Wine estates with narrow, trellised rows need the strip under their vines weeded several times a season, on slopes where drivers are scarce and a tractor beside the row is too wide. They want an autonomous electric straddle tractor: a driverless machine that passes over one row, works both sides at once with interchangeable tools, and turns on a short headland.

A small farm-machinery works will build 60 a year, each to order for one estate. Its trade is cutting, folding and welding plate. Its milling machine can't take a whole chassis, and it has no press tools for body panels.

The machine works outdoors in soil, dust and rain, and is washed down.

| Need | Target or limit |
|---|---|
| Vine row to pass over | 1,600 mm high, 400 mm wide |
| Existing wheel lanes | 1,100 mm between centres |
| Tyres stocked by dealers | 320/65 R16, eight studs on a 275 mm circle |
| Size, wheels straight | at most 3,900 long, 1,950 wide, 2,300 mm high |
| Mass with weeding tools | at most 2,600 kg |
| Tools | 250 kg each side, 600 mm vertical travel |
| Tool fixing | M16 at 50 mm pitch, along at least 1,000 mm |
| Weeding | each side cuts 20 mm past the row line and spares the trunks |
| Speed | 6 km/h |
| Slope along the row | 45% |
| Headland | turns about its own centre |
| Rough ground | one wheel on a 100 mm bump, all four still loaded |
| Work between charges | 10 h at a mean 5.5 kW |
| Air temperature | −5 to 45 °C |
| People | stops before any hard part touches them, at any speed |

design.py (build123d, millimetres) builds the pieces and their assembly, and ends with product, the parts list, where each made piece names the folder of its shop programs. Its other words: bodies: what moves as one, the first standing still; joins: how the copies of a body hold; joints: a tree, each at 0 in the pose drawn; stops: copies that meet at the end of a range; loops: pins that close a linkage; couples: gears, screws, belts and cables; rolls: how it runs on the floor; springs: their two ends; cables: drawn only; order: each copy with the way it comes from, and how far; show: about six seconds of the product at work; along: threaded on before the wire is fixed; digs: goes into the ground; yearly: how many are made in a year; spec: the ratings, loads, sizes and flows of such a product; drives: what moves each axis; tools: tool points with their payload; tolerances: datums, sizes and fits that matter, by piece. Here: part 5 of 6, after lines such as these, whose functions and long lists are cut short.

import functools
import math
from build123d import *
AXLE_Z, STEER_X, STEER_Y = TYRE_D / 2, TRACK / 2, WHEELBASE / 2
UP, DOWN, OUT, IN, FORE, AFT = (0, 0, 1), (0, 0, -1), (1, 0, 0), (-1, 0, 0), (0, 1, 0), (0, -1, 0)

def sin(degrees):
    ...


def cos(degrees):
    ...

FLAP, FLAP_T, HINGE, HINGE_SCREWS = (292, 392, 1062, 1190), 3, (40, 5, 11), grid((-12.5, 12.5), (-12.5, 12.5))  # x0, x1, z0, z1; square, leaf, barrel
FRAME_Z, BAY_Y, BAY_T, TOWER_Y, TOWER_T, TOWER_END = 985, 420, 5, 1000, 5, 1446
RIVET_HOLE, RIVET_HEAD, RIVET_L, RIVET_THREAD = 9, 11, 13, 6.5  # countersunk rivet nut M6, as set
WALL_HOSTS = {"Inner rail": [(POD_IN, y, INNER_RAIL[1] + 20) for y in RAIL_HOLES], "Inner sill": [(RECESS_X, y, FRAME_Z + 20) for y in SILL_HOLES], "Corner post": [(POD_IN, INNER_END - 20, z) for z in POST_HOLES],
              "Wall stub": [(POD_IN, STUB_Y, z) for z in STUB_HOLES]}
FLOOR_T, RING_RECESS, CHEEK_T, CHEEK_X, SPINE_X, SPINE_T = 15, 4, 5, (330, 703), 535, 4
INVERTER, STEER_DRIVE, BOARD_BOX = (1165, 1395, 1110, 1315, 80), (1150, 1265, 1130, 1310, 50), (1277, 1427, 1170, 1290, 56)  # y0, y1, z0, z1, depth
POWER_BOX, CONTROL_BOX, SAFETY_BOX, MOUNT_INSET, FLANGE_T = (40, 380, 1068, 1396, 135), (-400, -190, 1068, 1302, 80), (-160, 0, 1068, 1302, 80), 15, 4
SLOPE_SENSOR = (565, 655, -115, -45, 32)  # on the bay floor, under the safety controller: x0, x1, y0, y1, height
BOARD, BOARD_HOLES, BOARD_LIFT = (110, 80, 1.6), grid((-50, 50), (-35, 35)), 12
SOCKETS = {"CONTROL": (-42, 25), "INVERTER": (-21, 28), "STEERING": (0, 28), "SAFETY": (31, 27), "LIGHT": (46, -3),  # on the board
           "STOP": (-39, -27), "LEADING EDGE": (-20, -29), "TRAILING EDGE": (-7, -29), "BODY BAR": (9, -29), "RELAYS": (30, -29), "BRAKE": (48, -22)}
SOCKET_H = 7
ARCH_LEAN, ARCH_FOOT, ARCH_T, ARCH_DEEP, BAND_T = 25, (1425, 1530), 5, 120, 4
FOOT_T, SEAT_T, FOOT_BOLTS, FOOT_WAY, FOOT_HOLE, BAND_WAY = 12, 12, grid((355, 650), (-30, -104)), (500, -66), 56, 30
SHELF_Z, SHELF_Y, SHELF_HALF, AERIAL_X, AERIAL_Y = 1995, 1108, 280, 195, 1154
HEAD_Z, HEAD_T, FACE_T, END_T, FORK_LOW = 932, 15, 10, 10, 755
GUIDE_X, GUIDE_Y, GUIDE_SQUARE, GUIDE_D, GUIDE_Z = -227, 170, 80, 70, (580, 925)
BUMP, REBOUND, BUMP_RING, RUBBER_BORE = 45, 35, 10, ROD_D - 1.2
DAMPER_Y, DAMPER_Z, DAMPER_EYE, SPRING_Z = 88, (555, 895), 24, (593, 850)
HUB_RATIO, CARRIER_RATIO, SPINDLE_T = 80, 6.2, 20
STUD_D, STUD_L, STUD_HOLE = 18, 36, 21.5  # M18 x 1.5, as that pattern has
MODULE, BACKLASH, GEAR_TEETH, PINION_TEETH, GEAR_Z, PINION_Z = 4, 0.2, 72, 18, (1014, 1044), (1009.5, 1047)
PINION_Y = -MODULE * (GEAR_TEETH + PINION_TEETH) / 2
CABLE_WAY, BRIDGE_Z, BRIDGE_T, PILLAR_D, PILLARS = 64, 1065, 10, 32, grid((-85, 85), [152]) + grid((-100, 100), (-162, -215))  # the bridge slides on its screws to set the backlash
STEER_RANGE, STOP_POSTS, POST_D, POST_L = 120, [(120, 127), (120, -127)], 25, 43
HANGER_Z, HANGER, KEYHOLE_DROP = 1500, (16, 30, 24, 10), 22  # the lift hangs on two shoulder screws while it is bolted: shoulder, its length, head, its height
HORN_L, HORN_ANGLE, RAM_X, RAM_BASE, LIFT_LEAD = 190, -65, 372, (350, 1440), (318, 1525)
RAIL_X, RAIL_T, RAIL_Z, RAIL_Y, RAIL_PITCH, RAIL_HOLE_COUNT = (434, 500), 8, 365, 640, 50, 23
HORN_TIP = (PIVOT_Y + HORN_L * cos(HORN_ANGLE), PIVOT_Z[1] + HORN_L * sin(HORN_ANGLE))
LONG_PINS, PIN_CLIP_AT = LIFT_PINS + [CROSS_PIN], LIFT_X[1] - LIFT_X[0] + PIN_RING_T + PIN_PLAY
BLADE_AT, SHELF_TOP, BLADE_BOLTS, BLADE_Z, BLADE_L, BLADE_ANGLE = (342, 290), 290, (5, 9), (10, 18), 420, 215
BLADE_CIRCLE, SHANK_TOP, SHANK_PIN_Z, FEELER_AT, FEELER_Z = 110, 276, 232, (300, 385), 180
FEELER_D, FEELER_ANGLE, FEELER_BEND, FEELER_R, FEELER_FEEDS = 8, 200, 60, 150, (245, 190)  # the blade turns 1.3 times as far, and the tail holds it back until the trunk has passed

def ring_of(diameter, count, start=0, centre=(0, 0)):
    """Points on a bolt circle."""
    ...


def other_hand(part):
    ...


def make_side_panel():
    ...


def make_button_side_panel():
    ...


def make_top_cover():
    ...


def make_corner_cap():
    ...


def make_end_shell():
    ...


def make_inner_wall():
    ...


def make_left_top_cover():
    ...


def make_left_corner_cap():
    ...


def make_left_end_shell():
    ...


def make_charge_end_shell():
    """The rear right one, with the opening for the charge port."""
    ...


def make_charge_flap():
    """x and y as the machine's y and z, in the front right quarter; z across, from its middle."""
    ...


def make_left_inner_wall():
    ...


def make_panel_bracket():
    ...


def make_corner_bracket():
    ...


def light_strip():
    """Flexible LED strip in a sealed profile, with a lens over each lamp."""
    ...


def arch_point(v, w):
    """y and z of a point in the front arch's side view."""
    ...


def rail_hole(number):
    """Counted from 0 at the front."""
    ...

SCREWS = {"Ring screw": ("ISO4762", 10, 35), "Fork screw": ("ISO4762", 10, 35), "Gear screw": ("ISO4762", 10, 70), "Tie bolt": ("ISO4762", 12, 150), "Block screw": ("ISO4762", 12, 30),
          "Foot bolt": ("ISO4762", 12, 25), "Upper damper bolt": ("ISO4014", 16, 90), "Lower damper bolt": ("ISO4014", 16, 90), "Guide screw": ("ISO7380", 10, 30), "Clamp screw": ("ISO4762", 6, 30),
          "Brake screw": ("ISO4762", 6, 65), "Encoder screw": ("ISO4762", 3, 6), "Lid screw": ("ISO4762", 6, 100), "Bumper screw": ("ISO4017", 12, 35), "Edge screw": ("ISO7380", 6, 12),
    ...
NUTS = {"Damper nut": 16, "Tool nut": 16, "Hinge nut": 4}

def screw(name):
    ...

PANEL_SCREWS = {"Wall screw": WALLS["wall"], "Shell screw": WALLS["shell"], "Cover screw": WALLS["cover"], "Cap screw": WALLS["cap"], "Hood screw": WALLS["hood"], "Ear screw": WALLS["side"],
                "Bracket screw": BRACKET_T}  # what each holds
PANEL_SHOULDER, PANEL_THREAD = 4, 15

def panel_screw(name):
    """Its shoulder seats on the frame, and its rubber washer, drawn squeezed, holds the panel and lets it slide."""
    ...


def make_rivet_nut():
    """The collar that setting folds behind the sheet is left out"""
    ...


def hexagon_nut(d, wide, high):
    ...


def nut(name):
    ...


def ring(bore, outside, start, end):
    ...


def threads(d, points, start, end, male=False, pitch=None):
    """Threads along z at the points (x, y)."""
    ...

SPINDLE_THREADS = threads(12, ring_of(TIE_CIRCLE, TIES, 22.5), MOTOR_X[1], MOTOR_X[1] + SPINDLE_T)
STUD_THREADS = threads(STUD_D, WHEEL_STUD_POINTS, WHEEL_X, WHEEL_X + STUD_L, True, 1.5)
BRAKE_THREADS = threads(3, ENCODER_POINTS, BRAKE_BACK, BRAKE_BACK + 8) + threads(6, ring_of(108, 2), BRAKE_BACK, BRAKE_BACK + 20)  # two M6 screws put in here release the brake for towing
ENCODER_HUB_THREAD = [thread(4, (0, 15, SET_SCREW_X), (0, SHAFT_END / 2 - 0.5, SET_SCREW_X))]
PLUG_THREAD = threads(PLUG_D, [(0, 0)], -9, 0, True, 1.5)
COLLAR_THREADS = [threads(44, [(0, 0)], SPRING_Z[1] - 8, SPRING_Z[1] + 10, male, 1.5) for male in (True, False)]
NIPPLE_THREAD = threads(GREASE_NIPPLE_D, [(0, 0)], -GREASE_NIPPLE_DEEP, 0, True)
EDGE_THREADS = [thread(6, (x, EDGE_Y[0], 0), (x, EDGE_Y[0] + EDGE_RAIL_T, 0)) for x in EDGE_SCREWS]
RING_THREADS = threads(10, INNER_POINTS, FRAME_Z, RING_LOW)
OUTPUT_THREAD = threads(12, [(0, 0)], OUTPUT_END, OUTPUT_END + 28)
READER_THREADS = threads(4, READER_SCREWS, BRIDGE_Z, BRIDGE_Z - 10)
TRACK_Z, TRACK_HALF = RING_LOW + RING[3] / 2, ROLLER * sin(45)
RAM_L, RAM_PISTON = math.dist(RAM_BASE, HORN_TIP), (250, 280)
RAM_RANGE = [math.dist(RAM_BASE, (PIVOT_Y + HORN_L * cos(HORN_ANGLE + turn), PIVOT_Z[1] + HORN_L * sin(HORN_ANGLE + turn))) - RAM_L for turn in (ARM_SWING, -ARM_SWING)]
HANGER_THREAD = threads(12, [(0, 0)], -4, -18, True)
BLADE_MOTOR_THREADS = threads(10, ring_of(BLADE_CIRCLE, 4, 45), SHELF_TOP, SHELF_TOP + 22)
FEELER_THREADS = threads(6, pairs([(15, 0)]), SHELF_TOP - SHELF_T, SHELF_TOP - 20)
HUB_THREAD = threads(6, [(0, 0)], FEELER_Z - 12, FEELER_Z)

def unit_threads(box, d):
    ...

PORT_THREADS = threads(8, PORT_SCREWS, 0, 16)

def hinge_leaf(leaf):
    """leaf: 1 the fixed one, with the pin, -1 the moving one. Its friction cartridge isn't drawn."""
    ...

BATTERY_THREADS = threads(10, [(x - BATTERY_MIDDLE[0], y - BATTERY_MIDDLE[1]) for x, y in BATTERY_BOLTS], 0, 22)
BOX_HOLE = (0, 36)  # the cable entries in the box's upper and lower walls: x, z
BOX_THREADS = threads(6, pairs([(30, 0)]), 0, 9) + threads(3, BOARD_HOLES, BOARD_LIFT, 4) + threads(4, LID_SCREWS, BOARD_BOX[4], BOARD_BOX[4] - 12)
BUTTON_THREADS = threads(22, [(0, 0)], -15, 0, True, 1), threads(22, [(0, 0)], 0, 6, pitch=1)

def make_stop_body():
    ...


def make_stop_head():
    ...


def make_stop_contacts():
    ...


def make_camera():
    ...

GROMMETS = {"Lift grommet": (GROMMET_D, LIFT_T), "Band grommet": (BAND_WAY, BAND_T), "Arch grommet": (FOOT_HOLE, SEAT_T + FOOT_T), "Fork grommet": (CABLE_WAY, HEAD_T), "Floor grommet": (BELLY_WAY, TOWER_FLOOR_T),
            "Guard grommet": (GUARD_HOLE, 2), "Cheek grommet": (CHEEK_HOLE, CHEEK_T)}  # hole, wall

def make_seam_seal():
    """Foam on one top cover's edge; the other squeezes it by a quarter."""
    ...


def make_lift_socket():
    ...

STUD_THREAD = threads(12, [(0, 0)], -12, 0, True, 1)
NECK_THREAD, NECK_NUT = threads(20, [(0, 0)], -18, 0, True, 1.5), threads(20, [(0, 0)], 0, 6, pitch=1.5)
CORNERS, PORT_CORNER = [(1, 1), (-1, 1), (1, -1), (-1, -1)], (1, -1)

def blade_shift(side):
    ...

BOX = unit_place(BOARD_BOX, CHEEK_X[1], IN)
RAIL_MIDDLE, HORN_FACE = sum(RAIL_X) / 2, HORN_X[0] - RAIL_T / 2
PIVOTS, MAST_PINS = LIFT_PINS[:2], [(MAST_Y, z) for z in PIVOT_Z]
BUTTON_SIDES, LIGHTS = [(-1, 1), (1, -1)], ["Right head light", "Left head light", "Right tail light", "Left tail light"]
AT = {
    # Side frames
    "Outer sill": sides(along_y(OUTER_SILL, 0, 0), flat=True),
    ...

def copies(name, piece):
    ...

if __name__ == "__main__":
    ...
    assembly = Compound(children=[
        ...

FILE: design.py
        *copies("Side panel", make_side_panel()),  # Side panel
        *copies("Button side panel", make_button_side_panel()),  # Button side panel
        *copies("Top cover", make_top_cover()),  # Top cover
        *copies("Left top cover", make_left_top_cover()),  # Left top cover
        *copies("Seam seal", make_seam_seal()),  # Seam seal
        *copies("Corner cap", make_corner_cap()),  # Corner cap
        *copies("Left corner cap", make_left_corner_cap()),  # Left corner cap
        *copies("End shell", make_end_shell()),  # End shell
        *copies("Left end shell", make_left_end_shell()),  # Left end shell
        *copies("Charge end shell", make_charge_end_shell()),  # Charge end shell
        *copies("Charge flap", make_charge_flap()),  # Charge flap
        *copies("Flap hinge", hinge_leaf(1)),  # Flap hinge
        *copies("Flap hinge leaf", hinge_leaf(-1)),  # Flap hinge leaf
        *copies("Hinge screw", screw("Hinge screw")),  # Hinge screw
        *copies("Hinge nut", nut("Hinge nut")),  # Hinge nut
        *copies("Inner wall", make_inner_wall()),  # Inner wall
        *copies("Left inner wall", make_left_inner_wall()),  # Left inner wall
        *copies("Panel bracket", make_panel_bracket()),  # Panel bracket
        *copies("Corner bracket", make_corner_bracket()),  # Corner bracket
        *copies("Ear screw", panel_screw("Ear screw")),  # Ear screw
        *copies("Bracket screw", panel_screw("Bracket screw")),  # Bracket screw
        *copies("Cover screw", panel_screw("Cover screw")),  # Cover screw
        *copies("Cap screw", panel_screw("Cap screw")),  # Cap screw
        *copies("Shell screw", panel_screw("Shell screw")),  # Shell screw
        *copies("Wall screw", panel_screw("Wall screw")),  # Wall screw
        *copies("Rivet nut", make_rivet_nut()),  # Rivet nut
        *copies("Right head light", other_hand(light_strip())),  # Right head light
        *copies("Left head light", light_strip()),  # Left head light
        *copies("Right tail light", light_strip()),  # Right tail light
        *copies("Left tail light", other_hand(light_strip())),  # Left tail light
        *copies("Stop button", make_stop_body()),  # Stop button
        *copies("Stop button head", make_stop_head()),  # Stop button head
        *copies("Stop button contacts", make_stop_contacts()),  # Stop button contacts
        *copies("Stop button nut", ring(22, 29, 0, 6)),  # Stop button nut
        *copies("Depth camera", make_camera()),  # Depth camera
        *copies("Camera nut", hexagon_nut(20, 26, 6)),  # Camera nut
        *copies("Lift socket", make_lift_socket()),  # Lift socket
        *copies("Socket nut", hexagon_nut(20, 26, 6)),  # Socket nut
    ])


# ================================================================ Pieces
STEEL, ALUMINIUM = "structural steel S355", "aluminium 6061-T6"
BLACK, ANODISED, BLUE, ZINC, DARK, GREY = "#26272a paint", "#1c1d20 anodised", "#1a56d6 paint", "zinc steel", "#1f2023 plastic", "#8d9196 paint"
FRAME = ["Outer sill", "Top rail", "Inner sill", "Inner rail", "Corner post", "Bay brace", "Lift post", "Bay bulkhead", "Tower bulkhead", "Battery floor", "Spine", "Bay floor", "Tower floor", "Wall stub",
         "Inner cheek", "Outer cheek", "Arch seat", "Deck bracket", "Tail bracket", "Shell bracket", "Tower wall", "Ear post", "Ear plate", "Cover tab", "Cap tab", "Seam bracket"]
FLOORS, SHELLS = ["Bearing floor", "Left bearing floor"], ["End shell", "Left end shell", "Charge end shell"]
GUARDS, TIE_PLATES, TOP_COVERS = ["Motor guard", "Left motor guard"], ["Front lift tie", "Rear lift tie"], ["Top cover", "Left top cover"]
WELDED = FRAME + [*FLOORS, "Stop post", "Arch face", "Outer band", "Inner band", "Arch back", "Arch foot", "Aerial shelf", "Brow bracket", "Fork head", "Ring seat", "Fork face", "Fork end", "Fork gusset", "Stop lug",
                  "Duct floor", "Duct wall", "Damper spacer", "Carrier plate", *GUARDS, "Bumper arm", "Bumper tube", "Bumper end", "Bumper flat",
                  "Lift face", "Lift back", *TIE_PLATES, "Lift roof", "Hood strip", "Pivot tube", "End tube", "Lift arm",
                  "Arm strip", "Lift horn", "Carriage plate", "Rail floor", "Rail web", "Blade bracket", "Blade guard", "Blade gusset"]
WELDED_BLUE = ["Blade housing", "Housing flange"]
MADE = [  # material, finish, pieces
    (STEEL, BLACK, WELDED + ["Arch cover", "Arch hatch", "Strip cover", "Guard lid", "Motor bridge", "Clamp block", "Clamp cap", "Lift cover"]), (STEEL, BLUE, WELDED_BLUE),
    (STEEL, ZINC, ["Bridge pillar", "Pin retainer", "Short ram spacer", "Long ram spacer", "Lid spacer", "Tool spacer"]),
    ("aluminium 5052-H32", "aluminium", ["Panel bracket", "Corner bracket"]), ("aluminium 5052-H32", BLACK, ["Charge flap"]), ("aluminium 5052-H32", ANODISED, ["Type plate"]),
    (ALUMINIUM, ANODISED, ["Guide", "Left guide", "Motor housing"]),
    ("alloy steel 42CrMo4", "chrome", ["Guide rod"]), ("steel C45", ZINC, ["Motor shield"]), ("steel C45", BLUE, ["Blade shank"]),
    ("alloy steel 42CrMo4", "steel", ["Motor shaft"]), ("alloy steel 42CrMo4", "blackened steel", ["Steering gear"]), ("alloy steel 42CrMo4", ZINC, ["Long pin", "Short pin"]),
    ("case-hardening steel 16MnCr5", "blackened steel", ["Steering pinion"]), ("spring steel", BLUE, ["Spring"]), ("wear steel 450 HB", BLACK, ["Blade"]), ("stainless steel 304", "stainless steel", ["Feeler rod"]),
    ("ASA", "#1a56d6 plastic", ["Side panel", "Button side panel", "Top cover", "Left top cover", "Corner cap", "Left corner cap"]),
    ("ASA", DARK, [*SHELLS, "Inner wall", "Left inner wall", "Lift hood"]),
    ("FR4", "green", ["Corner board"])]
BOUGHT = {  # what is ordered: its pieces, each with material, finish, grams and threads
    "wheel, tyre 320/65 R16 on rim W10 x 16, 8 x 275": {"Tyre": ("rubber", "#2b2b2c rubber", 25000), "Rim": ("steel", BLACK, 15000)},
    "planetary gearbox 80:1, 2000 N m, wheel hub type": {
        "Hub spindle": ("cast iron", BLACK, 9000, SPINDLE_THREADS), "Hub housing": ("cast iron", BLUE, 16000, STUD_THREADS), "Hub cover": ("cast iron", BLUE, 2500), "Hub seal": ("rubber NBR", "black rubber", 150),
        "Hub bearing cone": ("steel", "steel", 800), "Hub bearing cup": ("steel", "steel", 500), "Sun shaft": ("steel", "steel", 400), "Planet carrier": ("steel", "steel", 1100),
        "Input planet": ("steel", "steel", 600), "Output planet": ("steel", "steel", 900)},
    "flanged wheel nut M18 x 1.5": {"Wheel nut": ("steel", ZINC, 85, threads(STUD_D, [(0, 0)], 0, 22, pitch=1.5))},
    "frameless brushless motor 165 x 60, 100 V, 22 N m, 35 N m peak, with winding thermistor": {"Wheel stator": ("steel", "copper", 5650), "Wheel rotor": ("steel", "steel", 1650)},
    "spring-applied brake 23 N m, 24 V 40 W, bore 20, 148 x 54.9, with sealing ring and release holes, tapped for an encoder": {
        "Brake body": ("steel", ZINC, 3785, BRAKE_THREADS), "Brake disc": ("steel", "steel", 415), "Brake seal": ("rubber NBR", "black rubber", 35)},
    "hollow-shaft absolute magnetic safety encoder 5 V, SSI and sine-cosine, PL d, IP67, bore 20": {"Wheel encoder": ("aluminium", DARK, 110), "Wheel encoder hub": ("steel", "steel", 60, ENCODER_HUB_THREAD)},
    "sealed ball bearing 6205-2RS, 25 x 52 x 15": {"Motor bearing inner": ("bearing steel", "ground steel", 45), "Motor bearing outer": ("bearing steel", "ground steel", 85)},
    "rotary shaft seal 20 x 35 x 7, type AS, nbr": {"Shaft seal": ("rubber NBR", "black rubber", 10)},
    "parallel key DIN 6885 A 6 x 6 x 18": {"Shaft key": ("steel", "steel", 5)},
    "swivel elbow cable gland M32 x 1.5 for 18 mm cable, IP68": {"Motor plug": ("brass", "nickel", 210, PLUG_THREAD)},
    "wrapped composite bush 40 x 44 x 40, PTFE-lined": {"Guide bush": ("steel", "bronze", 80)},
    "rod wiper 40 x 50 x 7, polyurethane, press-in": {"Rod wiper": ("TPU", "black rubber", 8)},
    "push-in sealing cap 46, with breather membrane": {"Guide cap": ("rubber EPDM", "black rubber", 16)},
    "ISO2338 12x30": {"Block dowel": ()},
    "laminated peel-off shim washer 11 x 24 x 2, stainless": {"Guide shim": ("stainless steel", "stainless steel", 5.6)},
    "laminated peel-off shim washer 13 x 24 x 2, stainless": {"Floor shim": ("stainless steel", "stainless steel", 5)},
    "grease nipple M6, DIN 71412 A, straight": {"Grease nipple": ("zinc steel", ZINC, 3.1, NIPPLE_THREAD)},
    "shoulder screw 16 x 30, M12, ISO 7379, 12.9": {"Lift hanger": ("alloy steel", "blackened steel", 92, HANGER_THREAD)},
    "support ring 30 x 42 x 2.5, steel, DIN 988": {"Pin ring": ("spring steel", ZINC, 13)},
    "support ring 45 x 55 x 3, steel, DIN 988": {"Shank ring": ("spring steel", "ground steel", 18)},
    "shaft circlip DIN 471 30 x 1.5, groove 28.6 x 1.6": {"Pin circlip": ("spring steel", "blackened steel", 3.2)},
    "shaft circlip DIN 471 45 x 1.75, groove 42.5 x 1.85": {"Shank circlip": ("spring steel", "blackened steel", 7.2)},
    "clip-on edge seal with steel core and 10 mm sponge bead, for 4 mm plate, cut 838 long": {"Spine seal": ("rubber EPDM", "black rubber", 75)},
    "self-adhesive EPDM foam strip 3.4 x 4, cut 260 long": {"Seam seal": ("foam", "black rubber", 0.8)},

    "blind rivet nut M6, countersunk head, sheet 1.5-4.5, steel": {"Rivet nut": ("steel", ZINC, 3.4, threads(6, [(0, 0)], RIVET_THREAD - RIVET_L, -RIVET_L))},
    "hexagon weld nut M12 x 1": {"Aerial nut": ("steel", BLACK, 12, threads(12, [(0, 0)], 0, 8, pitch=1))},
    "hexagon weld nut M8": {"Cabinet nut": ("steel", BLACK, 5, threads(8, [(0, 0)], 0, 6.5))}, "ISO7089 M16": {"Lift washer": ()},
    "wrapped composite bush 30 x 34 x 20": {"Lift bush": ("steel", "bronze", 30)},
    "coil-over damper 375 long extended, 100 stroke, eyes 16 x 24": {"Damper body": ("steel", BLACK, 1100, COLLAR_THREADS[0]), "Damper rod": ("steel", "chrome", 900)},
    "spring collar M44 x 1.5": {"Spring collar": ("aluminium", ANODISED, 90, COLLAR_THREADS[1])},
    "rubber bump ring 66 x 40 x 10": {"Bump ring": ("rubber NR", "black rubber", 25)},
    "rubber end cap for 40 rod": {"Rod cap": ("rubber EPDM", "black rubber", 140)},
    "pressure-sensitive safety edge 36 x 55 x 376 on its rail, 8k2, trips within 6 mm": {
        "Bumper safety edge": ("rubber EPDM", "#55585c rubber", 170), "Edge rail": ("aluminium", "aluminium", 200, EDGE_THREADS)},
    "under-body contact bar with safety switch 24 V, 8k2": {"Under-body sensor": ("aluminium", BLACK, 900)},
    "bolted crossed roller bearing 160 x 295 x 35, static 173 kN, sealed": {
        "Slewing ring outer": ("bearing steel", "ground steel", 6546), "Slewing ring inner": ("bearing steel", "ground steel", 4854, RING_THREADS)},
    "rubber sleeve 24 x 38 x 27": {"Steering buffer": ("rubber EPDM", "black rubber", 25)},
    "absolute magnetic ring encoder 5 V, bore 80": {"Steering encoder ring": ("steel", "steel", 250), "Steering encoder reader": ("aluminium", DARK, 40, READER_THREADS)},
    "brushless geared motor 64:1, 100 V 750 W, 190 N m, 380 N m peak, with encoder and brake 4 N m": {
        "Steering gearmotor": ("aluminium", GREY, 10500), "Steering gearmotor shaft": ("steel", "steel", 600, OUTPUT_THREAD)},
    **{f"push-in rubber grommet {hole - 6} for a {hole} hole, {wall} mm panel": {name: ("rubber EPDM", "black rubber", round(hole * (wall + 8) / 80))} for name, (hole, wall) in GROMMETS.items()},
    "large washer 13 x 37 x 3": {"Pinion washer": ("steel", ZINC, 22)},
    "rubber edge trim for 5 mm plate, cut 640 long": {"Signal lane trim": ("rubber EPDM", "black rubber", 14)},
    "rubber edge trim for 5 mm plate, cut 170 long": {"Power lane trim": ("rubber EPDM", "black rubber", 4)},
    "lithium-ion battery pack 100 V 150 Ah in an aluminium case, IP67, with BMS protection on CAN, thermistors, fuse, contactor and enable input": {"Battery": ("aluminium", GREY, 90000, BATTERY_THREADS)},
    "traction inverter 100 V 140 A, CAN, IP67, with safe stop 1, safely limited speed and safe torque off": {"Traction inverter": ("aluminium", "aluminium", 3600, unit_threads(INVERTER, 6))},
    "servo drive 100 V 20 A, CAN, IP67, safe torque off, brake output": {"Steering drive": ("aluminium", "aluminium", 900, unit_threads(STEER_DRIVE, 6))},
    "power distribution box 100 V 300 A, IP67, with contactors, precharge, fuses, insulation monitor, battery master and 24 V 20 A converter": {"Power box": ("aluminium", GREY, 8500)},
    "charge socket 100 V 120 A with pilot contacts and lockable main switch, IP67": {"Charge port": ("PA6", DARK, 900, PORT_THREADS)},
    "torque hinge 40 x 40, 0.5 N m, for M4": {"Flap hinge": ("zinc", BLACK, 38), "Flap hinge leaf": ("zinc", BLACK, 27)},
    "navigation computer 24 V 60 W, IP67, with two RTK receivers, two inertial units, two CAN ports and eight PoE ports": {"Navigation computer": ("aluminium", ANODISED, 2800)},
    "Gigabit Ethernet switch 24 V 30 W, IP67, with eight PoE ports and a gateway to two CAN ports": {"Ethernet switch": ("aluminium", ANODISED, 1500)},
    "safety controller 24 V 10 W, PL e, two channels, IP67, with six 8k2 edge inputs, a CANopen Safety port, and instant and delayed relay outputs": {"Safety controller": ("aluminium", "yellow paint", 1500)},
    "two-axis slope sensor 24 V 1 W, PL d, IP67, with CANopen Safety, tapped M6 below": {"Slope sensor": ("aluminium", ANODISED, 250, unit_threads(SLOPE_SENSOR, 6))},
    "die-cast enclosure 150 x 120 x 60, IP67, with sealing inserts and vent": {"Board box": ("aluminium", GREY, 380, BOX_THREADS)},
    "lid with gasket for enclosure 150 x 120": {"Board box lid": ("aluminium", GREY, 190)},
    "electro-hydraulic linear actuator, bore 50, 20 kN, 100 V 600 W, with drive, load-holding valve, float valve and stroke encoder": {
        "Lift cylinder": ("steel", BLACK, 12000), "Lift cylinder rod": ("steel", "chrome", 2300)},
    "brushless geared motor 80:1, 100 V 600 W, 200 N m, 320 N m peak, spigot 60, with drive and encoder": {"Blade gearmotor": ("aluminium", BLUE, 11000, BLADE_MOTOR_THREADS), "Blade gearmotor shaft": ("steel", "steel", 650)},
    "spring-return angle sensor 24 V, with rod hub": {"Feeler sensor": ("aluminium", BLUE, 350, FEELER_THREADS), "Feeler hub": ("aluminium", BLACK, 250, HUB_THREAD)},
    "flanged composite bush 45 x 50 x 26, flange 58": {"Shank bush": ("steel", "bronze", 85)},
    "V-ring seal 55, NBR": {"Shank seal": ("rubber NBR", "black rubber", 8)}, "push-in rubber plug 12": {"Housing plug": ("rubber EPDM", "black rubber", 1.5)},
    "spring pin ISO 8752 8 x 45": {"Shank pin": ("spring steel", "blackened steel", 10)},
    "emergency stop button 22 mm on a square yellow bezel, IP67": {"Stop button": ("PA6", "#f2c200 plastic", 20, BUTTON_THREADS[0]), "Stop button head": ("PA6", "#d3201a plastic", 12)},
    "contact block 2 NC, snap-on, for 22 mm button": {"Stop button contacts": ("PA6", DARK, 25)},
    "ring nut M22 x 1": {"Stop button nut": ("PA6", DARK, 3, BUTTON_THREADS[1])},
    "depth camera, Gigabit Ethernet, PoE 3 W, IP67, M20 neck": {"Depth camera": ("aluminium", "#141517 plastic", 90, NECK_THREAD)},
    "keyed panel socket M20, 100 V 20 A and CAN": {"Lift socket": ("PA6", "#d3201a plastic", 40, NECK_THREAD)},
    "panel nut M20 x 1.5": {"Camera nut": ("PA6", DARK, 3, NECK_NUT)}, "lock nut M20 x 1.5": {"Socket nut": ("PA6", DARK, 3, NECK_NUT)},
    "LED beacon 24 V 6 W, amber, M12 stud": {"Beacon": ("PC", "#e8621a plastic", 180, STUD_THREAD)},
    "RTK GNSS antenna, M12 stud": {"RTK antenna": ("ASA", DARK, 160, STUD_THREAD)},
    "4G and remote-stop radio unit 24 V 5 W, M12 stud": {"Radio unit": ("ASA", "#3a3d44 plastic", 450, STUD_THREAD)},
    "blanking plug M12 x 1": {"Blanking plug": ("PA6", DARK, 2, STUD_THREAD)},
    **{f"sealed flexible LED strip 24 V 6 W, {colour}, on foam tape, {hand.lower()} hand": {f"{hand} {end} light": ("TPU", finish, 80)}
       for hand in ("Right", "Left") for end, colour, finish in (("head", "white", "#f4f6ff plastic"), ("tail", "red", "#ff3b24 plastic"))}}
pieces = {name: {"folder": name.lower().replace(" ", "_"), "material": material, "finish": finish} for material, finish, names in MADE for name in names}
pieces |= {name: {"bought": order, **dict(zip(("material", "finish", "grams", "threads"), data))} for order, parts in BOUGHT.items() for name, data in parts.items()}
pieces |= {name: {"bought": f"{standard} M{d}x{length} with thread lock", "finish": ZINC} for name, (standard, d, length) in SCREWS.items()}
pieces["Hinge screw"]["bought"] = "{} M{}x{} with nylon patch".format(*SCREWS["Hinge screw"])  # it passes through ASA, which locking fluid cracks
for name in ("Upper damper bolt", "Lower damper bolt"):
    pieces[name] |= {"material": "steel", "grams": 170, "threads": threads(16, [(0, 0)], -52, -90, True)}
pieces |= {name: {"bought": "self-locking flanged shoulder screw M6 x 15, shoulder 9 x 4, with captive EPDM washer", "material": "steel", "finish": ZINC, "grams": 8,
                  "threads": threads(6, [(0, 0)], -wall, -wall - PANEL_THREAD, True)} for name, wall in PANEL_SCREWS.items()}
pieces |= {name: {"bought": f"ISO4032 M{d}"} for name, d in NUTS.items()} | {"Tool washer": pieces["Lift washer"]}


def named(*specs, **tags):
    """The copies that carry these tags. A spec is a piece's name, or the name and numbers in its list."""
    found = []
    for name, *numbers in ((spec,) if isinstance(spec, str) else spec for spec in specs):
        found += [f"{name}-{k + 1}" for k, copy in enumerate(AT[name]) if all(copy.get(tag, value) == value for tag, value in tags.items()) and copy["n"] in (numbers or [copy["n"]])]
    return found


def one(spec, **tags):
    return named(spec, **tags)[0]


def record(copy):
    name, number = copy.rsplit("-", 1)
    return AT[name][int(number) - 1]


def joined(how, spec, *others):
    """Joins of each copy to the others at the same corner."""
    return [[a, b, how] for a in named(spec) for b in named(*others, **{tag: value for tag, value in record(a).items() if tag in ("side", "end", "half")})]


def rivet_nuts(*hosts, **tags):
    return [nut for host in hosts for nut in named("Rivet nut", host=host, **tags)]


def host_of(nut):
    return one(record(nut)["host"], **{tag: value for tag, value in record(nut).items() if tag in ("side", "end")})


PINS = [(name, n) for name in ("Long pin", "Short pin") for n in range(3)] + [("Long pin", 3)]
joins = [
    *joined("weld", "Bay bulkhead", "Outer sill", "Top rail", "Inner sill", "Inner rail", "Bay brace", "Lift post", "Battery floor", "Spine", "Bay floor", "Deck bracket"), *joined("weld", "Bay floor", "Spine", "Outer sill"),
    *joined("weld", "Tower bulkhead", "Outer sill", "Top rail", "Inner sill", "Inner rail", "Bay brace", "Battery floor", "Tower floor", "Inner cheek", "Outer cheek", "Tail bracket"),
    *joined("weld", "Battery floor", "Outer sill", "Inner sill"), *joined("weld", "Corner post", "Inner rail"), *joined("weld", "Tower floor", "Corner post", "Wall stub"), *joined("weld", "Stop post", *FLOORS),
    *joined("weld", "Inner cheek", "Tower floor", "Arch seat"), *joined("weld", "Outer cheek", "Tower floor", "Arch seat", "Ear post"), *joined("weld", "Ear post", "Ear plate"),
    *joined("weld", "Tower wall", "Tower floor", "Inner cheek", "Outer cheek", "Arch seat", "Shell bracket"), *joined("weld", "Inner rail", "Cover tab", "Cap tab"), *joined("weld", "Spine", "Seam bracket", "Cabinet nut"),
    *joined("weld", "Arch face", "Outer band", "Inner band", "Arch foot", "Aerial shelf", "Brow bracket"), *joined("weld", "Arch back", "Outer band", "Inner band", "Arch foot"),
    *joined("weld", "Outer band", "Arch foot", "Aerial shelf"), *joined("weld", "Inner band", "Arch foot"), *joined("weld", "Aerial shelf", "Aerial nut"),
    *joined("weld", "Fork head", "Ring seat", "Fork face", "Fork end", "Fork gusset", "Stop lug"), *joined("weld", "Fork end", "Fork face", "Fork gusset"),
    *joined("weld", "Duct wall", "Fork head", "Fork face", "Duct floor"), *joined("weld", "Fork face", ("Damper spacer", 1)), *joined("weld", "Carrier plate", *GUARDS, ("Damper spacer", 0)),
    *joined("weld", "Bumper tube", "Bumper arm", "Bumper end"), *joined("weld", "Bumper flat", "Bumper arm", "Bumper end", "Bumper tube"),
    *joined("weld", "Lift face", *TIE_PLATES, "Lift roof"), *joined("weld", "Lift back", *TIE_PLATES, "Lift roof"), *joined("weld", "Lift back", ("Hood strip", 0)), *joined("weld", "Lift face", ("Hood strip", 1)),
    *joined("weld", ("Pivot tube", 0), ("Lift arm", 0, 1)), *joined("weld", ("End tube", 0), ("Lift arm", 0, 1)),
    *joined("weld", ("Pivot tube", 1), ("Lift arm", 2, 3), "Lift horn"), *joined("weld", ("End tube", 1), ("Lift arm", 2, 3)),
    *joined("weld", ("Arm strip", 0, 1), ("Lift arm", 0, 1)), *joined("weld", ("Arm strip", 2, 3), ("Lift arm", 2, 3)),
    *[[nut, host_of(nut), "crimp"] for nut in named("Rivet nut")],
    *[join for k, pin_spec in enumerate(PINS) for join in joined("weld", pin_spec, ("Pin retainer", k))],
    *joined("weld", "Carriage plate", "Rail floor", "Rail web"), *joined("weld", "Blade bracket", "Blade guard", "Blade gusset"), *joined("weld", "Blade housing", "Housing flange"),
    *joined("press", "Blade housing", "Shank bush", "Housing plug"), *joined("press", "Blade shank", "Shank seal", "Shank pin"), *joined("press", "Blade gearmotor shaft", "Shank pin"),
    *joined("snap", "Blade shank", "Shank circlip"), *[join for n in range(len(LONG_PINS)) for join in joined("snap", ("Long pin", n), ("Pin circlip", n))],
    *joined("clamp", "Spine", "Spine seal"), *[[one("Seam seal", side=side), *named(*TOP_COVERS, side=side, end=1), "glue"] for side in (1, -1)],
    *joined("press", "Rod wiper", "Guide", "Left guide"), *joined("press", "Guide cap", "Guide", "Left guide"), *joined("press", "Clamp block", "Block dowel"),
    *[[post, buffer, "press"] for post, buffer in zip(named("Stop post"), named("Steering buffer"))],
    *joined("press", "Lift face", "Lift grommet"), *joined("press", "Outer band", "Band grommet"), *joined("press", "Arch seat", "Arch grommet"),
    *joined("press", "Fork head", "Fork grommet"), *joined("press", "Guard grommet", *GUARDS), *joined("press", "Tower floor", "Floor grommet"),
    *joined("press", "Inner cheek", ("Cheek grommet", 0)), *joined("press", "Outer cheek", ("Cheek grommet", 1)),
    *joined("press", "Bay bulkhead", ("Signal lane trim", 0)), *joined("press", "Tower bulkhead", ("Signal lane trim", 1), "Power lane trim"),
    *joined("press", "Guide bush", "Guide", "Left guide"), *joined("clamp", "Guide rod", "Clamp block", "Clamp cap"), *joined("press", "Guide rod", "Rod cap", "Bump ring"),
    *[join for k in (0, 1) for tube, first in (("Pivot tube", 0), ("End tube", 2)) for join in joined("press", (tube, k), ("Lift bush", 4 * k + first, 4 * k + first + 1))],
    *joined("glue", "Wheel stator", "Motor housing"), *joined("glue", "Motor shaft", "Wheel rotor"), *joined("press", "Motor shaft", "Motor bearing inner", "Shaft key"),
    *joined("press", "Motor shield", ("Shaft seal", 0)), *joined("press", "Motor housing", ("Shaft seal", 1)),
    *joined("glue", "Steering gear", "Steering encoder ring"),
    *joined("glue", "Panel bracket", "Side panel", "Button side panel"), *joined("glue", "Corner bracket", "Side panel", "Button side panel"),
    *[join for n in (0, 1) for join in joined("snap", ("Stop button", n), ("Stop button contacts", n))],
    *[join for light in LIGHTS for join in joined("glue", light, *SHELLS)]]

# ================================================================ Motion
LEG_BODIES = {
    "fork": ["Fork head", "Ring seat", "Fork grommet", "Fork screw", "Rod wiper", "Fork face", "Fork end", "Fork gusset", "Stop lug", "Guide", "Left guide", "Guide bush", "Guide shim", "Guide screw", "Grease nipple", "Damper body", "Spring collar", "Spring", ("Damper spacer", 1),
             "Upper damper bolt", ("Damper nut", 1), "Guide cap", "Duct floor", "Duct wall", "Strip cover", "Strip screw", "Gusset screw", "Slewing ring inner", "Steering gear", "Gear screw", "Steering encoder ring"],
    "carrier": ["Carrier plate", "Guide rod", "Rod cap", "Bump ring", "Clamp block", "Clamp cap", "Clamp screw", "Block screw", "Block dowel", "Damper rod", ("Damper spacer", 0), "Lower damper bolt", *GUARDS,
                "Guard lid", "Lid spacer", "Lid screw", "Bumper arm", "Bumper tube", "Bumper end", "Bumper safety edge", "Edge screw", "Bumper screw", "Motor housing", "Motor shield", "Wheel stator", "Brake body",
                "Wheel encoder", "Hub spindle", "Motor bearing outer", "Motor plug", "Tie bolt", "Brake screw", "Encoder screw", "Hub bearing cone", "Output planet",
                ("Damper nut", 0), "Guard grommet", "Bumper flat", "Edge rail", "Brake seal", "Shaft seal"],
    "wheel": ["Hub housing", "Hub cover", "Hub seal", "Hub bearing cup", "Rim", "Tyre", "Wheel nut"],
    "rotor": ["Motor shaft", "Wheel rotor", "Brake disc", "Wheel encoder hub", "Encoder set screw", "Motor bearing inner", "Shaft key", "Sun shaft"],
    "planets": ["Planet carrier", "Input planet"],
    "pinion": ["Steering pinion", "Steering gearmotor shaft", "Pinion washer", "Pinion screw"]}
LIFT_BODIES = {
    "lower arm": [("Pivot tube", 0), ("End tube", 0), ("Lift arm", 0, 1), ("Arm strip", 0, 1), ("Lift bush", 0, 1, 2, 3)],
    "upper arm": [("Pivot tube", 1), ("End tube", 1), ("Lift arm", 2, 3), ("Arm strip", 2, 3), ("Lift bush", 4, 5, 6, 7), "Lift horn", ("Short pin", 2), ("Pin retainer", 5), "Horn screw"],
    "carriage": ["Carriage plate", "Rail floor", "Rail web", ("Short pin", 0, 1), ("Pin retainer", 3, 4), "Mast screw", "Blade bracket", "Blade guard", "Tool spacer", "Tool washer", "Tool bolt", "Tool nut", "Blade gearmotor",
                 "Blade motor screw", "Feeler sensor", "Feeler screw", "Blade gusset", "Blade housing", "Housing flange", "Housing plug", "Shank bush"],
    "cylinder": ["Lift cylinder"], "piston": ["Lift cylinder rod"],
    "blade": ["Blade gearmotor shaft", "Blade shank", "Shank pin", "Shank seal", "Shank ring", "Shank circlip", "Blade", "Blade screw"], "feeler": ["Feeler hub", "Feeler rod", "Feeler set screw"]}
SIDE_NAME, END_NAME = {1: "right", -1: "left"}, {1: "front", -1: "rear"}
LEGS = {f"{END_NAME[end]} {SIDE_NAME[side]}": (side, end) for side, end in CORNERS}
bodies, joints, stops, couples, springs, loops, drives, tools = {"frame": named("Outer sill")}, [], [], [], [], [], [], []


def joint(name, kind, on, moves, at, axis, **more):
    joints.append({"name": name, "type": kind, "on": on, "moves": moves, "at": list(at), "axis": list(axis), **more})


for leg, (side, end) in LEGS.items():
    here = {"side": side, "end": end}
    hub = (side * STEER_X, end * STEER_Y, AXLE_Z)
    bodies |= {f"{leg} {body}": named(*specs, **here) for body, specs in LEG_BODIES.items()}
    joint(f"{leg} steering", "hinge", "frame", f"{leg} fork", (*hub[:2], TRACK_Z), UP, range=[-STEER_RANGE, STEER_RANGE])
    joint(f"{leg} pinion", "hinge", "frame", f"{leg} pinion", (hub[0], end * (STEER_Y + PINION_Y), BRIDGE_Z), UP)
    joint(f"{leg} suspension", "slide", f"{leg} fork", f"{leg} carrier", (side * (STEER_X + GUIDE_X), hub[1], FORK_LOW), UP, range=[-REBOUND, BUMP])
    for body in ("wheel", "rotor", "planets"):
        joint(f"{leg} {body}", "hinge", f"{leg} carrier", f"{leg} {body}", hub, IN)
    stops += [{"joint": f"{leg} suspension", "at": BUMP, "between": [one("Bump ring", half=1, **here), one("Guide", **here)]},
              {"joint": f"{leg} suspension", "at": -REBOUND, "between": [one("Damper rod", **here), one("Damper body", **here)]}]
    couples += [{"follows": f"{leg} pinion", "drive": f"{leg} steering", "ratio": -GEAR_TEETH / PINION_TEETH, "between": named("Steering pinion", "Steering gear", **here)},
                {"follows": f"{leg} rotor", "drive": f"{leg} wheel", "ratio": -HUB_RATIO, "between": named("Sun shaft", "Hub cover", **here), "unit": True},
                {"follows": f"{leg} planets", "drive": f"{leg} wheel", "ratio": -CARRIER_RATIO, "between": named("Planet carrier", "Hub cover", **here), "unit": True}]
    for spring in named("Spring", **here):
        x, y, _ = record(spring)["place"].position
        springs.append({"copy": spring, "from": [f"{leg} carrier", [x, y, SPRING_Z[0]]], "to": [f"{leg} fork", [x, y, SPRING_Z[1]]]})
    drives += [{"joint": f"{leg} steering", "by": named("Steering gearmotor", "Steering gearmotor shaft", **here), "rated": 700, "peak": 1400, "speed": 45, "brake": True},
               {"joint": f"{leg} wheel", "by": named("Wheel stator", "Wheel rotor", **here), "rated": 1550, "peak": 1720, "speed": 232, "brake": True}]  # 22 N m x 80 x 0.88; the inverter limits the peak

for side, hand in SIDE_NAME.items():
    bodies |= {f"{hand} {body}": named(*specs, side=side) for body, specs in LIFT_BODIES.items()}
    x, ram_x, turn = side * RAIL_MIDDLE, side * RAM_X, (0, 0, side)
    joint(f"{hand} lower arm", "hinge", "frame", f"{hand} lower arm", (x, *PIVOTS[0]), OUT)
    joint(f"{hand} upper arm", "hinge", "frame", f"{hand} upper arm", (x, *PIVOTS[1]), OUT)
    joint(f"{hand} carriage", "hinge", f"{hand} upper arm", f"{hand} carriage", (x, *MAST_PINS[1]), OUT)
    joint(f"{hand} cylinder", "hinge", "frame", f"{hand} cylinder", (ram_x, *RAM_BASE), OUT)
    joint(f"{hand} lift", "slide", f"{hand} cylinder", f"{hand} piston", (ram_x, *RAM_BASE), (0, (HORN_TIP[0] - RAM_BASE[0]) / RAM_L, (HORN_TIP[1] - RAM_BASE[1]) / RAM_L), range=RAM_RANGE)
    joint(f"{hand} blade", "hinge", f"{hand} carriage", f"{hand} blade", (side * BLADE_AT[0], BLADE_AT[1] + blade_shift(side), SHELF_TOP), turn, range=[-10, 60])
    joint(f"{hand} feeler", "hinge", f"{hand} carriage", f"{hand} feeler", (side * FEELER_AT[0], FEELER_AT[1] + blade_shift(side), FEELER_Z), turn, range=[0, 60], holds_by="load")  # a trunk turns it, and the sensor's own spring brings it back
    loops += [{"between": [f"{hand} piston", f"{hand} upper arm"], "at": [ram_x, *HORN_TIP], "axis": list(OUT)},
              {"between": [f"{hand} lower arm", f"{hand} carriage"], "at": [x, *MAST_PINS[0]], "axis": list(OUT)}]
    stops += [{"joint": f"{hand} lift", "at": at, "between": named("Lift cylinder rod", "Lift cylinder", side=side)} for at in RAM_RANGE]
    drives += [{"joint": f"{hand} lift", "by": named("Lift cylinder", "Lift cylinder rod", side=side), "rated": 20000, "peak": 25000, "speed": 25, "brake": True},  # its brake is the load-holding valve
               {"joint": f"{hand} blade", "by": named("Blade gearmotor", "Blade gearmotor shaft", side=side), "rated": 200, "peak": 320, "speed": 140}]
    tools.append({"on": one("Carriage plate", side=side), "at": [side * RAIL_X[0], *rail_hole(RAIL_HOLE_COUNT // 2)], "payload_kg": 250})

bodies["flap"] = named("Charge flap", "Flap hinge leaf", ("Hinge screw", 2, 3), ("Hinge nut", 2, 3))
joint("charge flap", "hinge", "frame", "flap", (AT["Flap hinge"][0]["place"] * Pos(0, 0, HINGE[2] / 2)).position, IN, range=[0, 162], holds_by=named("Flap hinge", "Flap hinge leaf"))
stops.append({"joint": "charge flap", "at": 0, "between": named("Charge flap", "Charge port")})


# ================================================================ Order of assembly
def fit(specs, *moves, **tags):
    """Steps that bring the copies in against these moves, which are those of the front right corner."""
    steps = {}
    for copy in named(*(specs if isinstance(specs, list) else [specs]), **tags):
        mx, my = record(copy)["mirror"]
        steps.setdefault(tuple((mx * x, my * y, z) for x, y, z in moves), []).append(copy)
    return [way_in(copies, path) for path, copies in steps.items()]


def way_in(copies, path):
    if len(path) == 1:
        return {"put": copies, "from": list(Vector(path[0]).normalized()), "travel": Vector(path[0]).length}
    return {"put": copies, "path": [list(move) for move in path]} if path else {"put": copies}


def driven(*specs, **tags):
    """Steps for screws, nuts and studs, which go in along their own axes."""
    steps = []
    for spec in specs:
        ways = {}
        for copy in named(spec, **tags):
            length = SCREWS.get(copy.rsplit("-", 1)[0], (0, 0, 25))[2]
            ways.setdefault(tuple(round(c * (length + 5), 3) for c in Plane(record(copy)["place"]).z_dir), []).append(copy)
        steps += [way_in(copies, [move]) for move, copies in ways.items()]
    return steps


def set_nuts(*hosts, **tags):
    """Steps for the rivet nuts, which are set once the weldment is coated."""
    ways = {}
    for nut in rivet_nuts(*hosts, **tags):
        ways.setdefault(tuple(round(c * (RIVET_L + 5), 3) for c in Plane(record(nut)["place"]).z_dir), []).append(nut)
    return [way_in(nuts, [move]) for move, nuts in ways.items()]


def group(name, mirror, steps, *moves):
    """Built aside, then brought in."""
    return [{"group": name, "steps": steps}, way_in(["@" + name], [(mirror[0] * x, mirror[1] * y, z) for x, y, z in moves])]


def far(way, distance):
    return tuple(distance * c for c in way)


def leg_order(leg, **here):
    step = lambda specs, *moves, **more: fit(specs, *moves, **here, **more)
    turned_round = (here["side"], here["side"])
    rotor = [*step("Motor shaft"), *step("Wheel rotor", far(IN, 180)), *step([("Motor bearing inner", 0), ("Motor bearing outer", 0)], far(IN, 100)),
             *step([("Motor bearing inner", 1), ("Motor bearing outer", 1)], far(OUT, 60))]
    fork = [*step("Fork head"), *step("Fork face", far(DOWN, 20)), *step("Fork end", far(DOWN, 200)), *step("Fork gusset", far(DOWN, 200)), *step(["Stop lug", "Ring seat"], far(UP, 20)),
            *step(("Damper spacer", 1), far(OUT, 20)), *step("Duct wall", far(DOWN, 20)), *step("Duct floor", (20, 0, -20)), *driven("Fork grommet", "Gusset screw", **here),
            *step("Strip cover", far(IN, 20)), *driven("Strip screw", **here)]
    springing = []
    for half, hand in ((1, "first"), (-1, "second")):
        mirror = (here["side"], here["side"] * half)
        guide = [*step(["Guide", "Left guide"], half=half), *step(("Guide bush", 0), far(DOWN, 55), half=half), *step(("Guide bush", 1), far(UP, 125), half=half),
                 *step("Rod wiper", far(DOWN, 15), half=half), *driven("Grease nipple", "Guide shim", half=half, **here)]
        fork += group(f"{leg} {hand} guide", mirror, guide, far(DOWN, 360))
        unit = [*step(["Damper body", "Damper rod"], half=half), *step("Spring", far(UP, 330), half=half), *step("Spring collar", far(UP, 80), half=half)]
        springing += group(f"{leg} {hand} spring unit", mirror, unit, far(UP, 400))
    gearbox = ["Hub spindle", "Hub housing", "Hub cover", "Hub seal", "Hub bearing cone", "Hub bearing cup", "Sun shaft", "Planet carrier", "Input planet", "Output planet"]
    carrier = [*step("Carrier plate"), *step(GUARDS, far(IN, 20)), *step(("Damper spacer", 0), far(IN, 20)), *driven("Guard grommet", **here), *step("Clamp block", far(IN, 120)), *driven("Block screw", **here)]
    return [*step("Motor housing"), *step("Wheel stator", far(IN, 100)), *group(f"{leg} rotor", turned_round, rotor, far(IN, 160)), *step("Motor shield", far(IN, 110)), *driven("Motor plug", **here),
            *step(("Shaft seal", 0), far(IN, 100)), *step(("Shaft seal", 1), far(OUT, 45)), *step("Shaft key", far(UP, 20)),
            *group(f"{leg} carrier", turned_round, carrier, far(IN, 100)), *step(gearbox, far(OUT, 60)), *driven("Tie bolt", **here),
            *step(["Brake body", "Brake disc", "Brake seal"], far(IN, 100)), *driven("Brake screw", **here), *step(["Wheel encoder", "Wheel encoder hub"], far(IN, 50)), *driven("Encoder screw", "Encoder set screw", **here),
            *step("Guide rod", far(FORE, 80)), *step("Clamp cap", far(FORE, 60)), *driven("Clamp screw", **here), *step("Bump ring", far(UP, 370)), *step("Rod cap", far(DOWN, 200)),
            *springing, *driven("Lower damper bolt", ("Damper nut", 0), **here),
            *group(f"{leg} fork", turned_round, fork + driven("Guide screw", **here), far(UP, 350)),
            *driven("Upper damper bolt", ("Damper nut", 1), "Guide cap", **here), *step("Block dowel", far(OUT, 35), far(FORE, 100))]


def wheel_order(leg, **here):
    """Once the leg hangs from its slewing ring."""
    step = lambda specs, *moves, **more: fit(specs, *moves, **here, **more)
    bumpers = []
    for half, hand in ((1, "first"), (-1, "second")):
        bumper = [*step("Bumper arm", half=half), *step("Bumper tube", far(OUT, 70), half=half), *step("Bumper flat", far(DOWN, 50), half=half), *step("Bumper end", far(OUT, 20), half=half),
                  *step(["Bumper safety edge", "Edge rail"], far(FORE, 50), half=half), *driven("Edge screw", half=half, **here)]
        bumpers += group(f"{leg} {hand} bumper", (here["side"], here["side"] * half), bumper, far(FORE, 200))
    return [*step(["Rim", "Tyre"], far(OUT, 400)), *driven("Wheel nut", **here), *bumpers, *driven("Bumper screw", **here), *step("Lid spacer", far(IN, 110)), *step("Guard lid", far(IN, 20)), *driven("Lid screw", **here)]


def tower_order(leg, **here):
    step = lambda specs, *moves: fit(specs, *moves, **here)
    mirror, away = (here["side"], here["end"]), far(FORE, 600)
    from_cheek = lambda aside: [far(OUT, aside), away]  # through the tower wall's window
    gear = [*step("Steering gear"), *step("Steering encoder ring", far(UP, 20))]
    bridge = [*step("Motor bridge"), *step("Steering encoder reader", far(DOWN, 20)), *driven("Reader screw", **here)]
    motor = [*step(["Steering gearmotor", "Steering gearmotor shaft"]), *step("Steering pinion", far(DOWN, 60)), *step("Pinion washer", far(DOWN, 20)), *driven("Pinion screw", **here)]
    box = [*step("Board box"), *step("Corner board", far(IN, 50)), *driven("Board screw", **here), *step("Board box lid", far(IN, 20)), *driven("Box lid screw", **here)]
    floor = [*step(FLOORS), *step("Stop post", far(DOWN, 20)), *step(["Slewing ring outer", "Slewing ring inner"], far(DOWN, 50)), *driven("Ring screw", **here), *step("Steering buffer", far(DOWN, 40)),
             *step("Floor shim", far(UP, 10))]
    return [*group(f"{leg} bearing floor", mirror, floor, far(DOWN, 60)), *driven("Floor grommet", "Cheek grommet", **here),
            *[put_in for screws, aside in (((0, 1, 2), 110), ((3, 4, 5), -110), ((6, 7, 8, 9), 10)) for put_in in step(("Floor screw", *screws), far(UP, 130), *from_cheek(aside))],
            *step(("Signal lane trim", 0), far(FORE, 20)), *step([("Signal lane trim", 1), "Power lane trim"], far(AFT, 20)),
            *group(f"{leg} leg", mirror, leg_order(leg, **here), far(DOWN, 60)), *step("Fork screw", far(DOWN, 80)), *wheel_order(leg, **here),
            *group(f"{leg} gear", mirror, gear, far(UP, 55), *from_cheek(-20)), *step("Gear screw", far(UP, 130), away),
            *step("Bridge pillar", far(UP, 70), away), *group(f"{leg} bridge", mirror, bridge, far(UP, 15), away), *step("Pillar screw", far(UP, 110), away),
            *group(f"{leg} steering motor", mirror, motor, far(UP, 100), far(FORE, 50), far(UP, 600)), *step("Gearmotor screw", far(UP, 345), far(FORE, 60), far(UP, 300)),
            *step("Charge port", far(FORE, 30)), *step("Port screw", far(AFT, 21), far(OUT, 60), far(FORE, 150)),
            *step("Traction inverter", *from_cheek(135)), *step("Steering drive", *from_cheek(-150)), *group(f"{leg} board box", mirror, box, *from_cheek(-140)), *driven("Drive screw", "Box screw", **here),
            *step("Under-body sensor", far(DOWN, 30)), *driven("Belly screw", **here), *step("Battery", far(UP, 650)), *driven("Battery screw", **here)]


def lift_order(hand, side):
    step = lambda specs, *moves: fit(specs, *moves, side=side)
    mirror, arms = (side, 1), []
    flag_pin = lambda k, travel: group(f"{hand} pin {k + 1}", mirror, step(PINS[k]) + step(("Pin retainer", k), far(IN, 20)), far(IN, travel))
    for k, name in enumerate(("lower", "upper")):
        arm = [*step(("Lift arm", 2 * k)), *step([("Pivot tube", k), ("End tube", k)], far(OUT, 160)), *step(("Arm strip", 2 * k, 2 * k + 1), far(OUT, 50)), *step(("Lift arm", 2 * k + 1), far(OUT, 50)),
               *(step(("Lift horn", 1), far(IN, 110)) + step(("Lift horn", 0), far(IN, 60)) if k else []),
               *step(("Lift bush", 4 * k, 4 * k + 2), far(IN, 170)), *step(("Lift bush", 4 * k + 1, 4 * k + 3), far(OUT, 50))]
        arms += group(f"{hand} {name} arm", mirror, arm, far(AFT, 850))
    linkage = [*step(("Carriage plate", 0)), *step(["Rail floor", "Rail web"], far(OUT, 20)), *step(("Carriage plate", 1), far(OUT, 20)), *arms,
               *flag_pin(3, 200), *flag_pin(4, 200), *driven("Mast screw", side=side),
               *step(["Lift cylinder", "Lift cylinder rod"], far(UP, 400)), *flag_pin(5, 110), *driven("Horn screw", side=side)]
    shank = [*step("Blade shank"), *step("Shank seal", far(UP, 200))]
    housing = [*step("Blade housing"), *step("Housing flange", far(UP, 20)), *step(("Shank bush", 0), far(DOWN, 70)), *step(("Shank bush", 1), far(UP, 50)),
               *group(f"{hand} shank", mirror, shank, far(DOWN, 190)), *step("Shank ring", far(UP, 25)), *step("Shank circlip", far(UP, 25))]
    tool = [*step("Blade bracket"), *step("Blade gusset", far(UP, 130)), *step("Blade guard", far(UP, 140)), *step(["Blade gearmotor", "Blade gearmotor shaft"], far(UP, 360)),
            *group(f"{hand} blade housing", mirror, housing, far(DOWN, 80)), *driven("Blade motor screw", side=side),
            *step("Shank pin", (65 * cos(BLADE_ANGLE), 65 * sin(BLADE_ANGLE), 0)), *driven("Housing plug", side=side), *step("Blade", far(DOWN, 20)), *driven("Blade screw", side=side),
            *step(["Feeler sensor", "Feeler hub"], far(FORE, 100)), *driven("Feeler screw", side=side), *step("Feeler rod", (60 * cos(FEELER_ANGLE), 60 * sin(FEELER_ANGLE), 0)), *driven("Feeler set screw", side=side)]
    return [*step("Lift face"), *step([*TIE_PLATES, "Lift roof"], far(OUT, 20)), *step("Lift back", far(OUT, 20)), *step("Hood strip", far(UP, 20)),
            *set_nuts(("Hood strip", 0), ("Hood strip", 1), side=side), *step("Lift grommet", far(IN, 20)),
            *group(f"{hand} linkage", mirror, linkage, far(AFT, 8), far(DOWN, 650)), *step(["Short ram spacer", "Long ram spacer"], far(FORE, 100)),
            *[pin_step for k in (0, 1, 2, 6) for pin_step in flag_pin(k, 240)], *driven("Pivot screw", "Pin ring", "Pin circlip", side=side),
            *group(f"{hand} blade unit", mirror, tool, far(IN, 200)), *step("Tool spacer", far(UP, 110 if side > 0 else 200), far(OUT, 120)), *driven("Tool washer", "Tool bolt", "Tool nut", side=side),
            *step(["Lift cover", "Type plate"], far(IN, 20)), *driven("Lift cover screw", "Type plate screw", side=side)]


def side_order(hand, side):
    step = lambda specs, *moves: fit(specs, *moves, side=side)
    steps = [*step("Spine"), *step("Cabinet nut", far(IN, 20)), *step("Seam bracket", far(OUT, 20)), *step("Bay bulkhead", far(FORE, 20)), *step("Outer sill", far(DOWN, 100)), *step("Bay floor", far(DOWN, 40)), *step("Top rail", far(OUT, 80)), *step("Lift post", far(IN, 60)),
             *step("Battery floor", far(FORE, 600)), *step(["Inner sill", "Bay brace"], far(IN, 100)), *step("Tower bulkhead", far(FORE, 20)), *step("Inner rail", far(IN, 60)),
             *step("Tower floor", far(DOWN, 30)), *step(["Corner post", "Wall stub"], far(IN, 60)), *step(["Inner cheek", "Outer cheek"], far(FORE, 460)), *step("Tower wall", far(FORE, 20)),
             *step("Arch seat", far(UP, 200)), *step("Ear post", far(OUT, 20)), *step(["Ear plate", "Cover tab", "Cap tab"], far(UP, 20)),
             *step(["Deck bracket", "Tail bracket"], far(UP, 100)), *step("Shell bracket", far(FORE, 60)),
             *set_nuts("Top rail", "Outer sill", *WALL_HOSTS, "Deck bracket", "Tail bracket", "Shell bracket", "Seam bracket", side=side)]
    for leg, (at, end) in LEGS.items():
        steps += tower_order(leg, side=side, end=end) if at == side else []
    steps += [*step("Slope sensor", far(UP, 100), far(OUT, 250)), *driven("Slope screw", side=side),
              *step(["Power box", "Navigation computer", "Ethernet switch", "Safety controller"], far(OUT, 250)), *driven("Cabinet screw", "Lift hanger", side=side), *step("Spine seal", far(UP, 20)),
              *group(f"{hand} lift", (side, 1), lift_order(hand, side), far(UP, KEYHOLE_DROP), far(IN, 280)), *driven("Lift washer", "Lift bolt", side=side)]
    for end, name in END_NAME.items():
        here = {"side": side, "end": end}
        wall = [*fit(["Inner wall", "Left inner wall"], **here), *driven(("Depth camera", 2), ("Camera nut", 2), "Lift socket", "Socket nut", **here)]
        steps += group(f"{name} {hand} inner wall", (side, end), wall, far(IN, 80))
    return steps + driven("Wall screw", side=side)


def arch_order(end):
    step = lambda specs, *moves: fit(specs, *moves, end=end)
    back = (0, -150 * cos(ARCH_LEAN), -150 * sin(ARCH_LEAN))
    shelf = [*step("Aerial shelf"), *step("Aerial nut", far(DOWN, 20))]
    return [*step("Arch face"), *step(["Outer band", "Inner band"], back), *step("Arch back", back), *step("Arch foot", far(DOWN, 80)), *group(f"{END_NAME[end]} shelf", (1, end), shelf, far(AFT, 150)),
            *step("Brow bracket", far(FORE, 30)), *set_nuts("Arch back", "Outer band", "Brow bracket", end=end), *driven("Band grommet", end=end), *step("Arch cover", back), *driven("Arch screw", end=end),
            *driven("Arch hatch", "Hatch screw", "Beacon", "RTK antenna", "Radio unit", "Blanking plug", end=end)]


def body_order(leg, **here):
    step = lambda specs, *moves: fit(specs, *moves, **here)
    mirror = (here["side"], here["end"])
    button = lambda n, inward: [*step([("Stop button", n), ("Stop button head", n)], far(inward, -60)), *driven(("Stop button nut", n), **here), *step(("Stop button contacts", n), far(inward, 140))]
    shell = [*step(SHELLS), *step(LIGHTS, far(FORE, 20)), *button(0, AFT), *driven(("Depth camera", 0), ("Camera nut", 0), **here),
             *step(["Flap hinge", "Flap hinge leaf"], far(FORE, 60)), *step("Charge flap", far(AFT, 160)), *driven("Hinge screw", "Hinge nut", **here)]
    lid_way = far(UP, 55), far(AFT, 100), far(UP, 600)
    panel = [*step(["Side panel", "Button side panel"]), *step(["Panel bracket", "Corner bracket"], far(IN, 120)), *button(1, IN), *driven(("Depth camera", 1), ("Camera nut", 1), **here)]
    return [*group(f"{leg} end shell", mirror, shell, far(FORE, 200)), *driven("Shell screw", **here), *group(f"{leg} side panel", mirror, panel, far(OUT, 280)), *driven(("Bracket screw", 0, 1, 2, 3), ("Bracket screw", 4), "Ear screw", **here),
            *(group(f"{leg} top cover", mirror, step(TOP_COVERS) + step("Seam seal", far(AFT, 20)), *lid_way) if here["end"] > 0 else step(TOP_COVERS, *lid_way)), *driven("Cover screw", **here), *step(["Corner cap", "Left corner cap"], far(UP, 20), far(FORE, 450)), *driven("Cap screw", **here)]


order = []
for side, hand in SIDE_NAME.items():
    order += group(f"{hand} side", (side, 1), side_order(hand, side), *([far(OUT, 100)] if order else []))
for end, name in END_NAME.items():
    order += group(f"{name} arch", (1, end), arch_order(end), far(UP, 200)) + driven("Foot bolt", "Arch grommet", end=end)
for leg, (side, end) in LEGS.items():
    order += body_order(leg, side=side, end=end)
order += [*fit("Lift hood", far(UP, 60)), *driven("Hood screw")]


# ================================================================ Cables
BOW = object()  # in a route: the cable hangs free here, between two ties


def cable(d, finish, mirror, *route):
    """A cable through corners that are rounded to over three diameters. A body's name holds for the corners after it."""
    runs, through, body = [[]], [], "frame"
    for item in route:
        if item is BOW:
            runs.append([])
        elif isinstance(item, str):
            body = item
        else:
            runs[-1].append((body, Vector(mirror[0] * item[0], mirror[1] * item[1], item[2])))
    for corners in runs:
        ways = [(b - a).normalized() for (_, a), (_, b) in zip(corners, corners[1:])]
        through.append((*corners[0], ways[0]))
        for (body, point), before, after in zip(corners[1:], ways, ways[1:]):
            reach = max(3.3 * d * math.tan(math.radians(before.get_angle(after)) / 2), d)
            through += [(body, point - before * reach, before), (body, point + after * reach, after)]
        through.append((*corners[-1], ways[-1]))
    cables.append({"d": d, "finish": finish, "through": [[body, [round(c, 1) for c in point], [round(c, 3) for c in way]] for body, point, way in through]})


def in_arch(u, v, aside=0):
    return u, *arch_point(v, FOOT_WAY[1] + aside)

def from_box(mirror, socket, k, up):
    """From a socket of the corner board, out through the box's upper or lower insert: at the k-th place round it, or in its middle if k is None."""
    (_, across, middle), (u, v) = BOX.position, SOCKETS[socket]
    (x, y), = ring_of(0 if k is None else 18, 1, 60 * (k or 0), (CHEEK_X[1] - BOX_HOLE[1], across))
    plug = (CHEEK_X[1] - BOARD_LIFT - BOARD[2] - SOCKET_H, across - mirror[0] * mirror[1] * u, middle + v)
    return plug, (x, y, middle + up * 44), (x, y, middle + up * (90 + 6 * (k or 0)))


def unit_top(box):
    return box[3] - 2 * MOUNT_INSET


def power_lane(end, x, along, lane):
    """From the power box, over the top rail to the tower."""
    y = end * (POWER_BOX[0] + POWER_BOX[1]) / 2 + along
    return [(x, y, unit_top(POWER_BOX)), (x, y, lane[1]), (lane[0], y + 130, lane[1]), (lane[0], BEYOND, lane[1])]


def signal_lane(end, box, k):
    """From a controller, between battery and side panel to the tower, in the k-th place of the bundle."""
    x, y, lane, z = 556 + 13 * (k % 5), end * (box[0] + box[1]) / 2 + 12 + 14 * (k // 5), 681 + 13 * (k % 2), 1372 - 13 * (k // 2)
    return [(x, y, unit_top(box)), (x, y, z), (lane, y + 60, z), (lane, BEYOND, z)]


def up_arch(u, aside):
    return [(u + 110, 1230, 1400), in_arch(u, -140, aside), in_arch(u, 330, aside), in_arch(u - 120, 420, aside)]


def to_aerial(u, aside):
    return [in_arch(aside, 420), in_arch(aside, 512), (u - math.copysign(30, u), AERIAL_Y, SHELF_Z - 24), (u, AERIAL_Y, SHELF_Z - 12)] if u else [in_arch(-6, 420), in_arch(-6, 500), (0, AERIAL_Y, SHELF_Z - 12)]


def over_arch(half_way):
    return half_way + [(-u, v, z) for u, v, z in half_way[::-1]]


cables, POWER, SIGNAL = [], "#e8621a rubber", "black rubber"
BEYOND, LID_LANE, LOOP_Z = TOWER_Y + 45, 1464, 1560
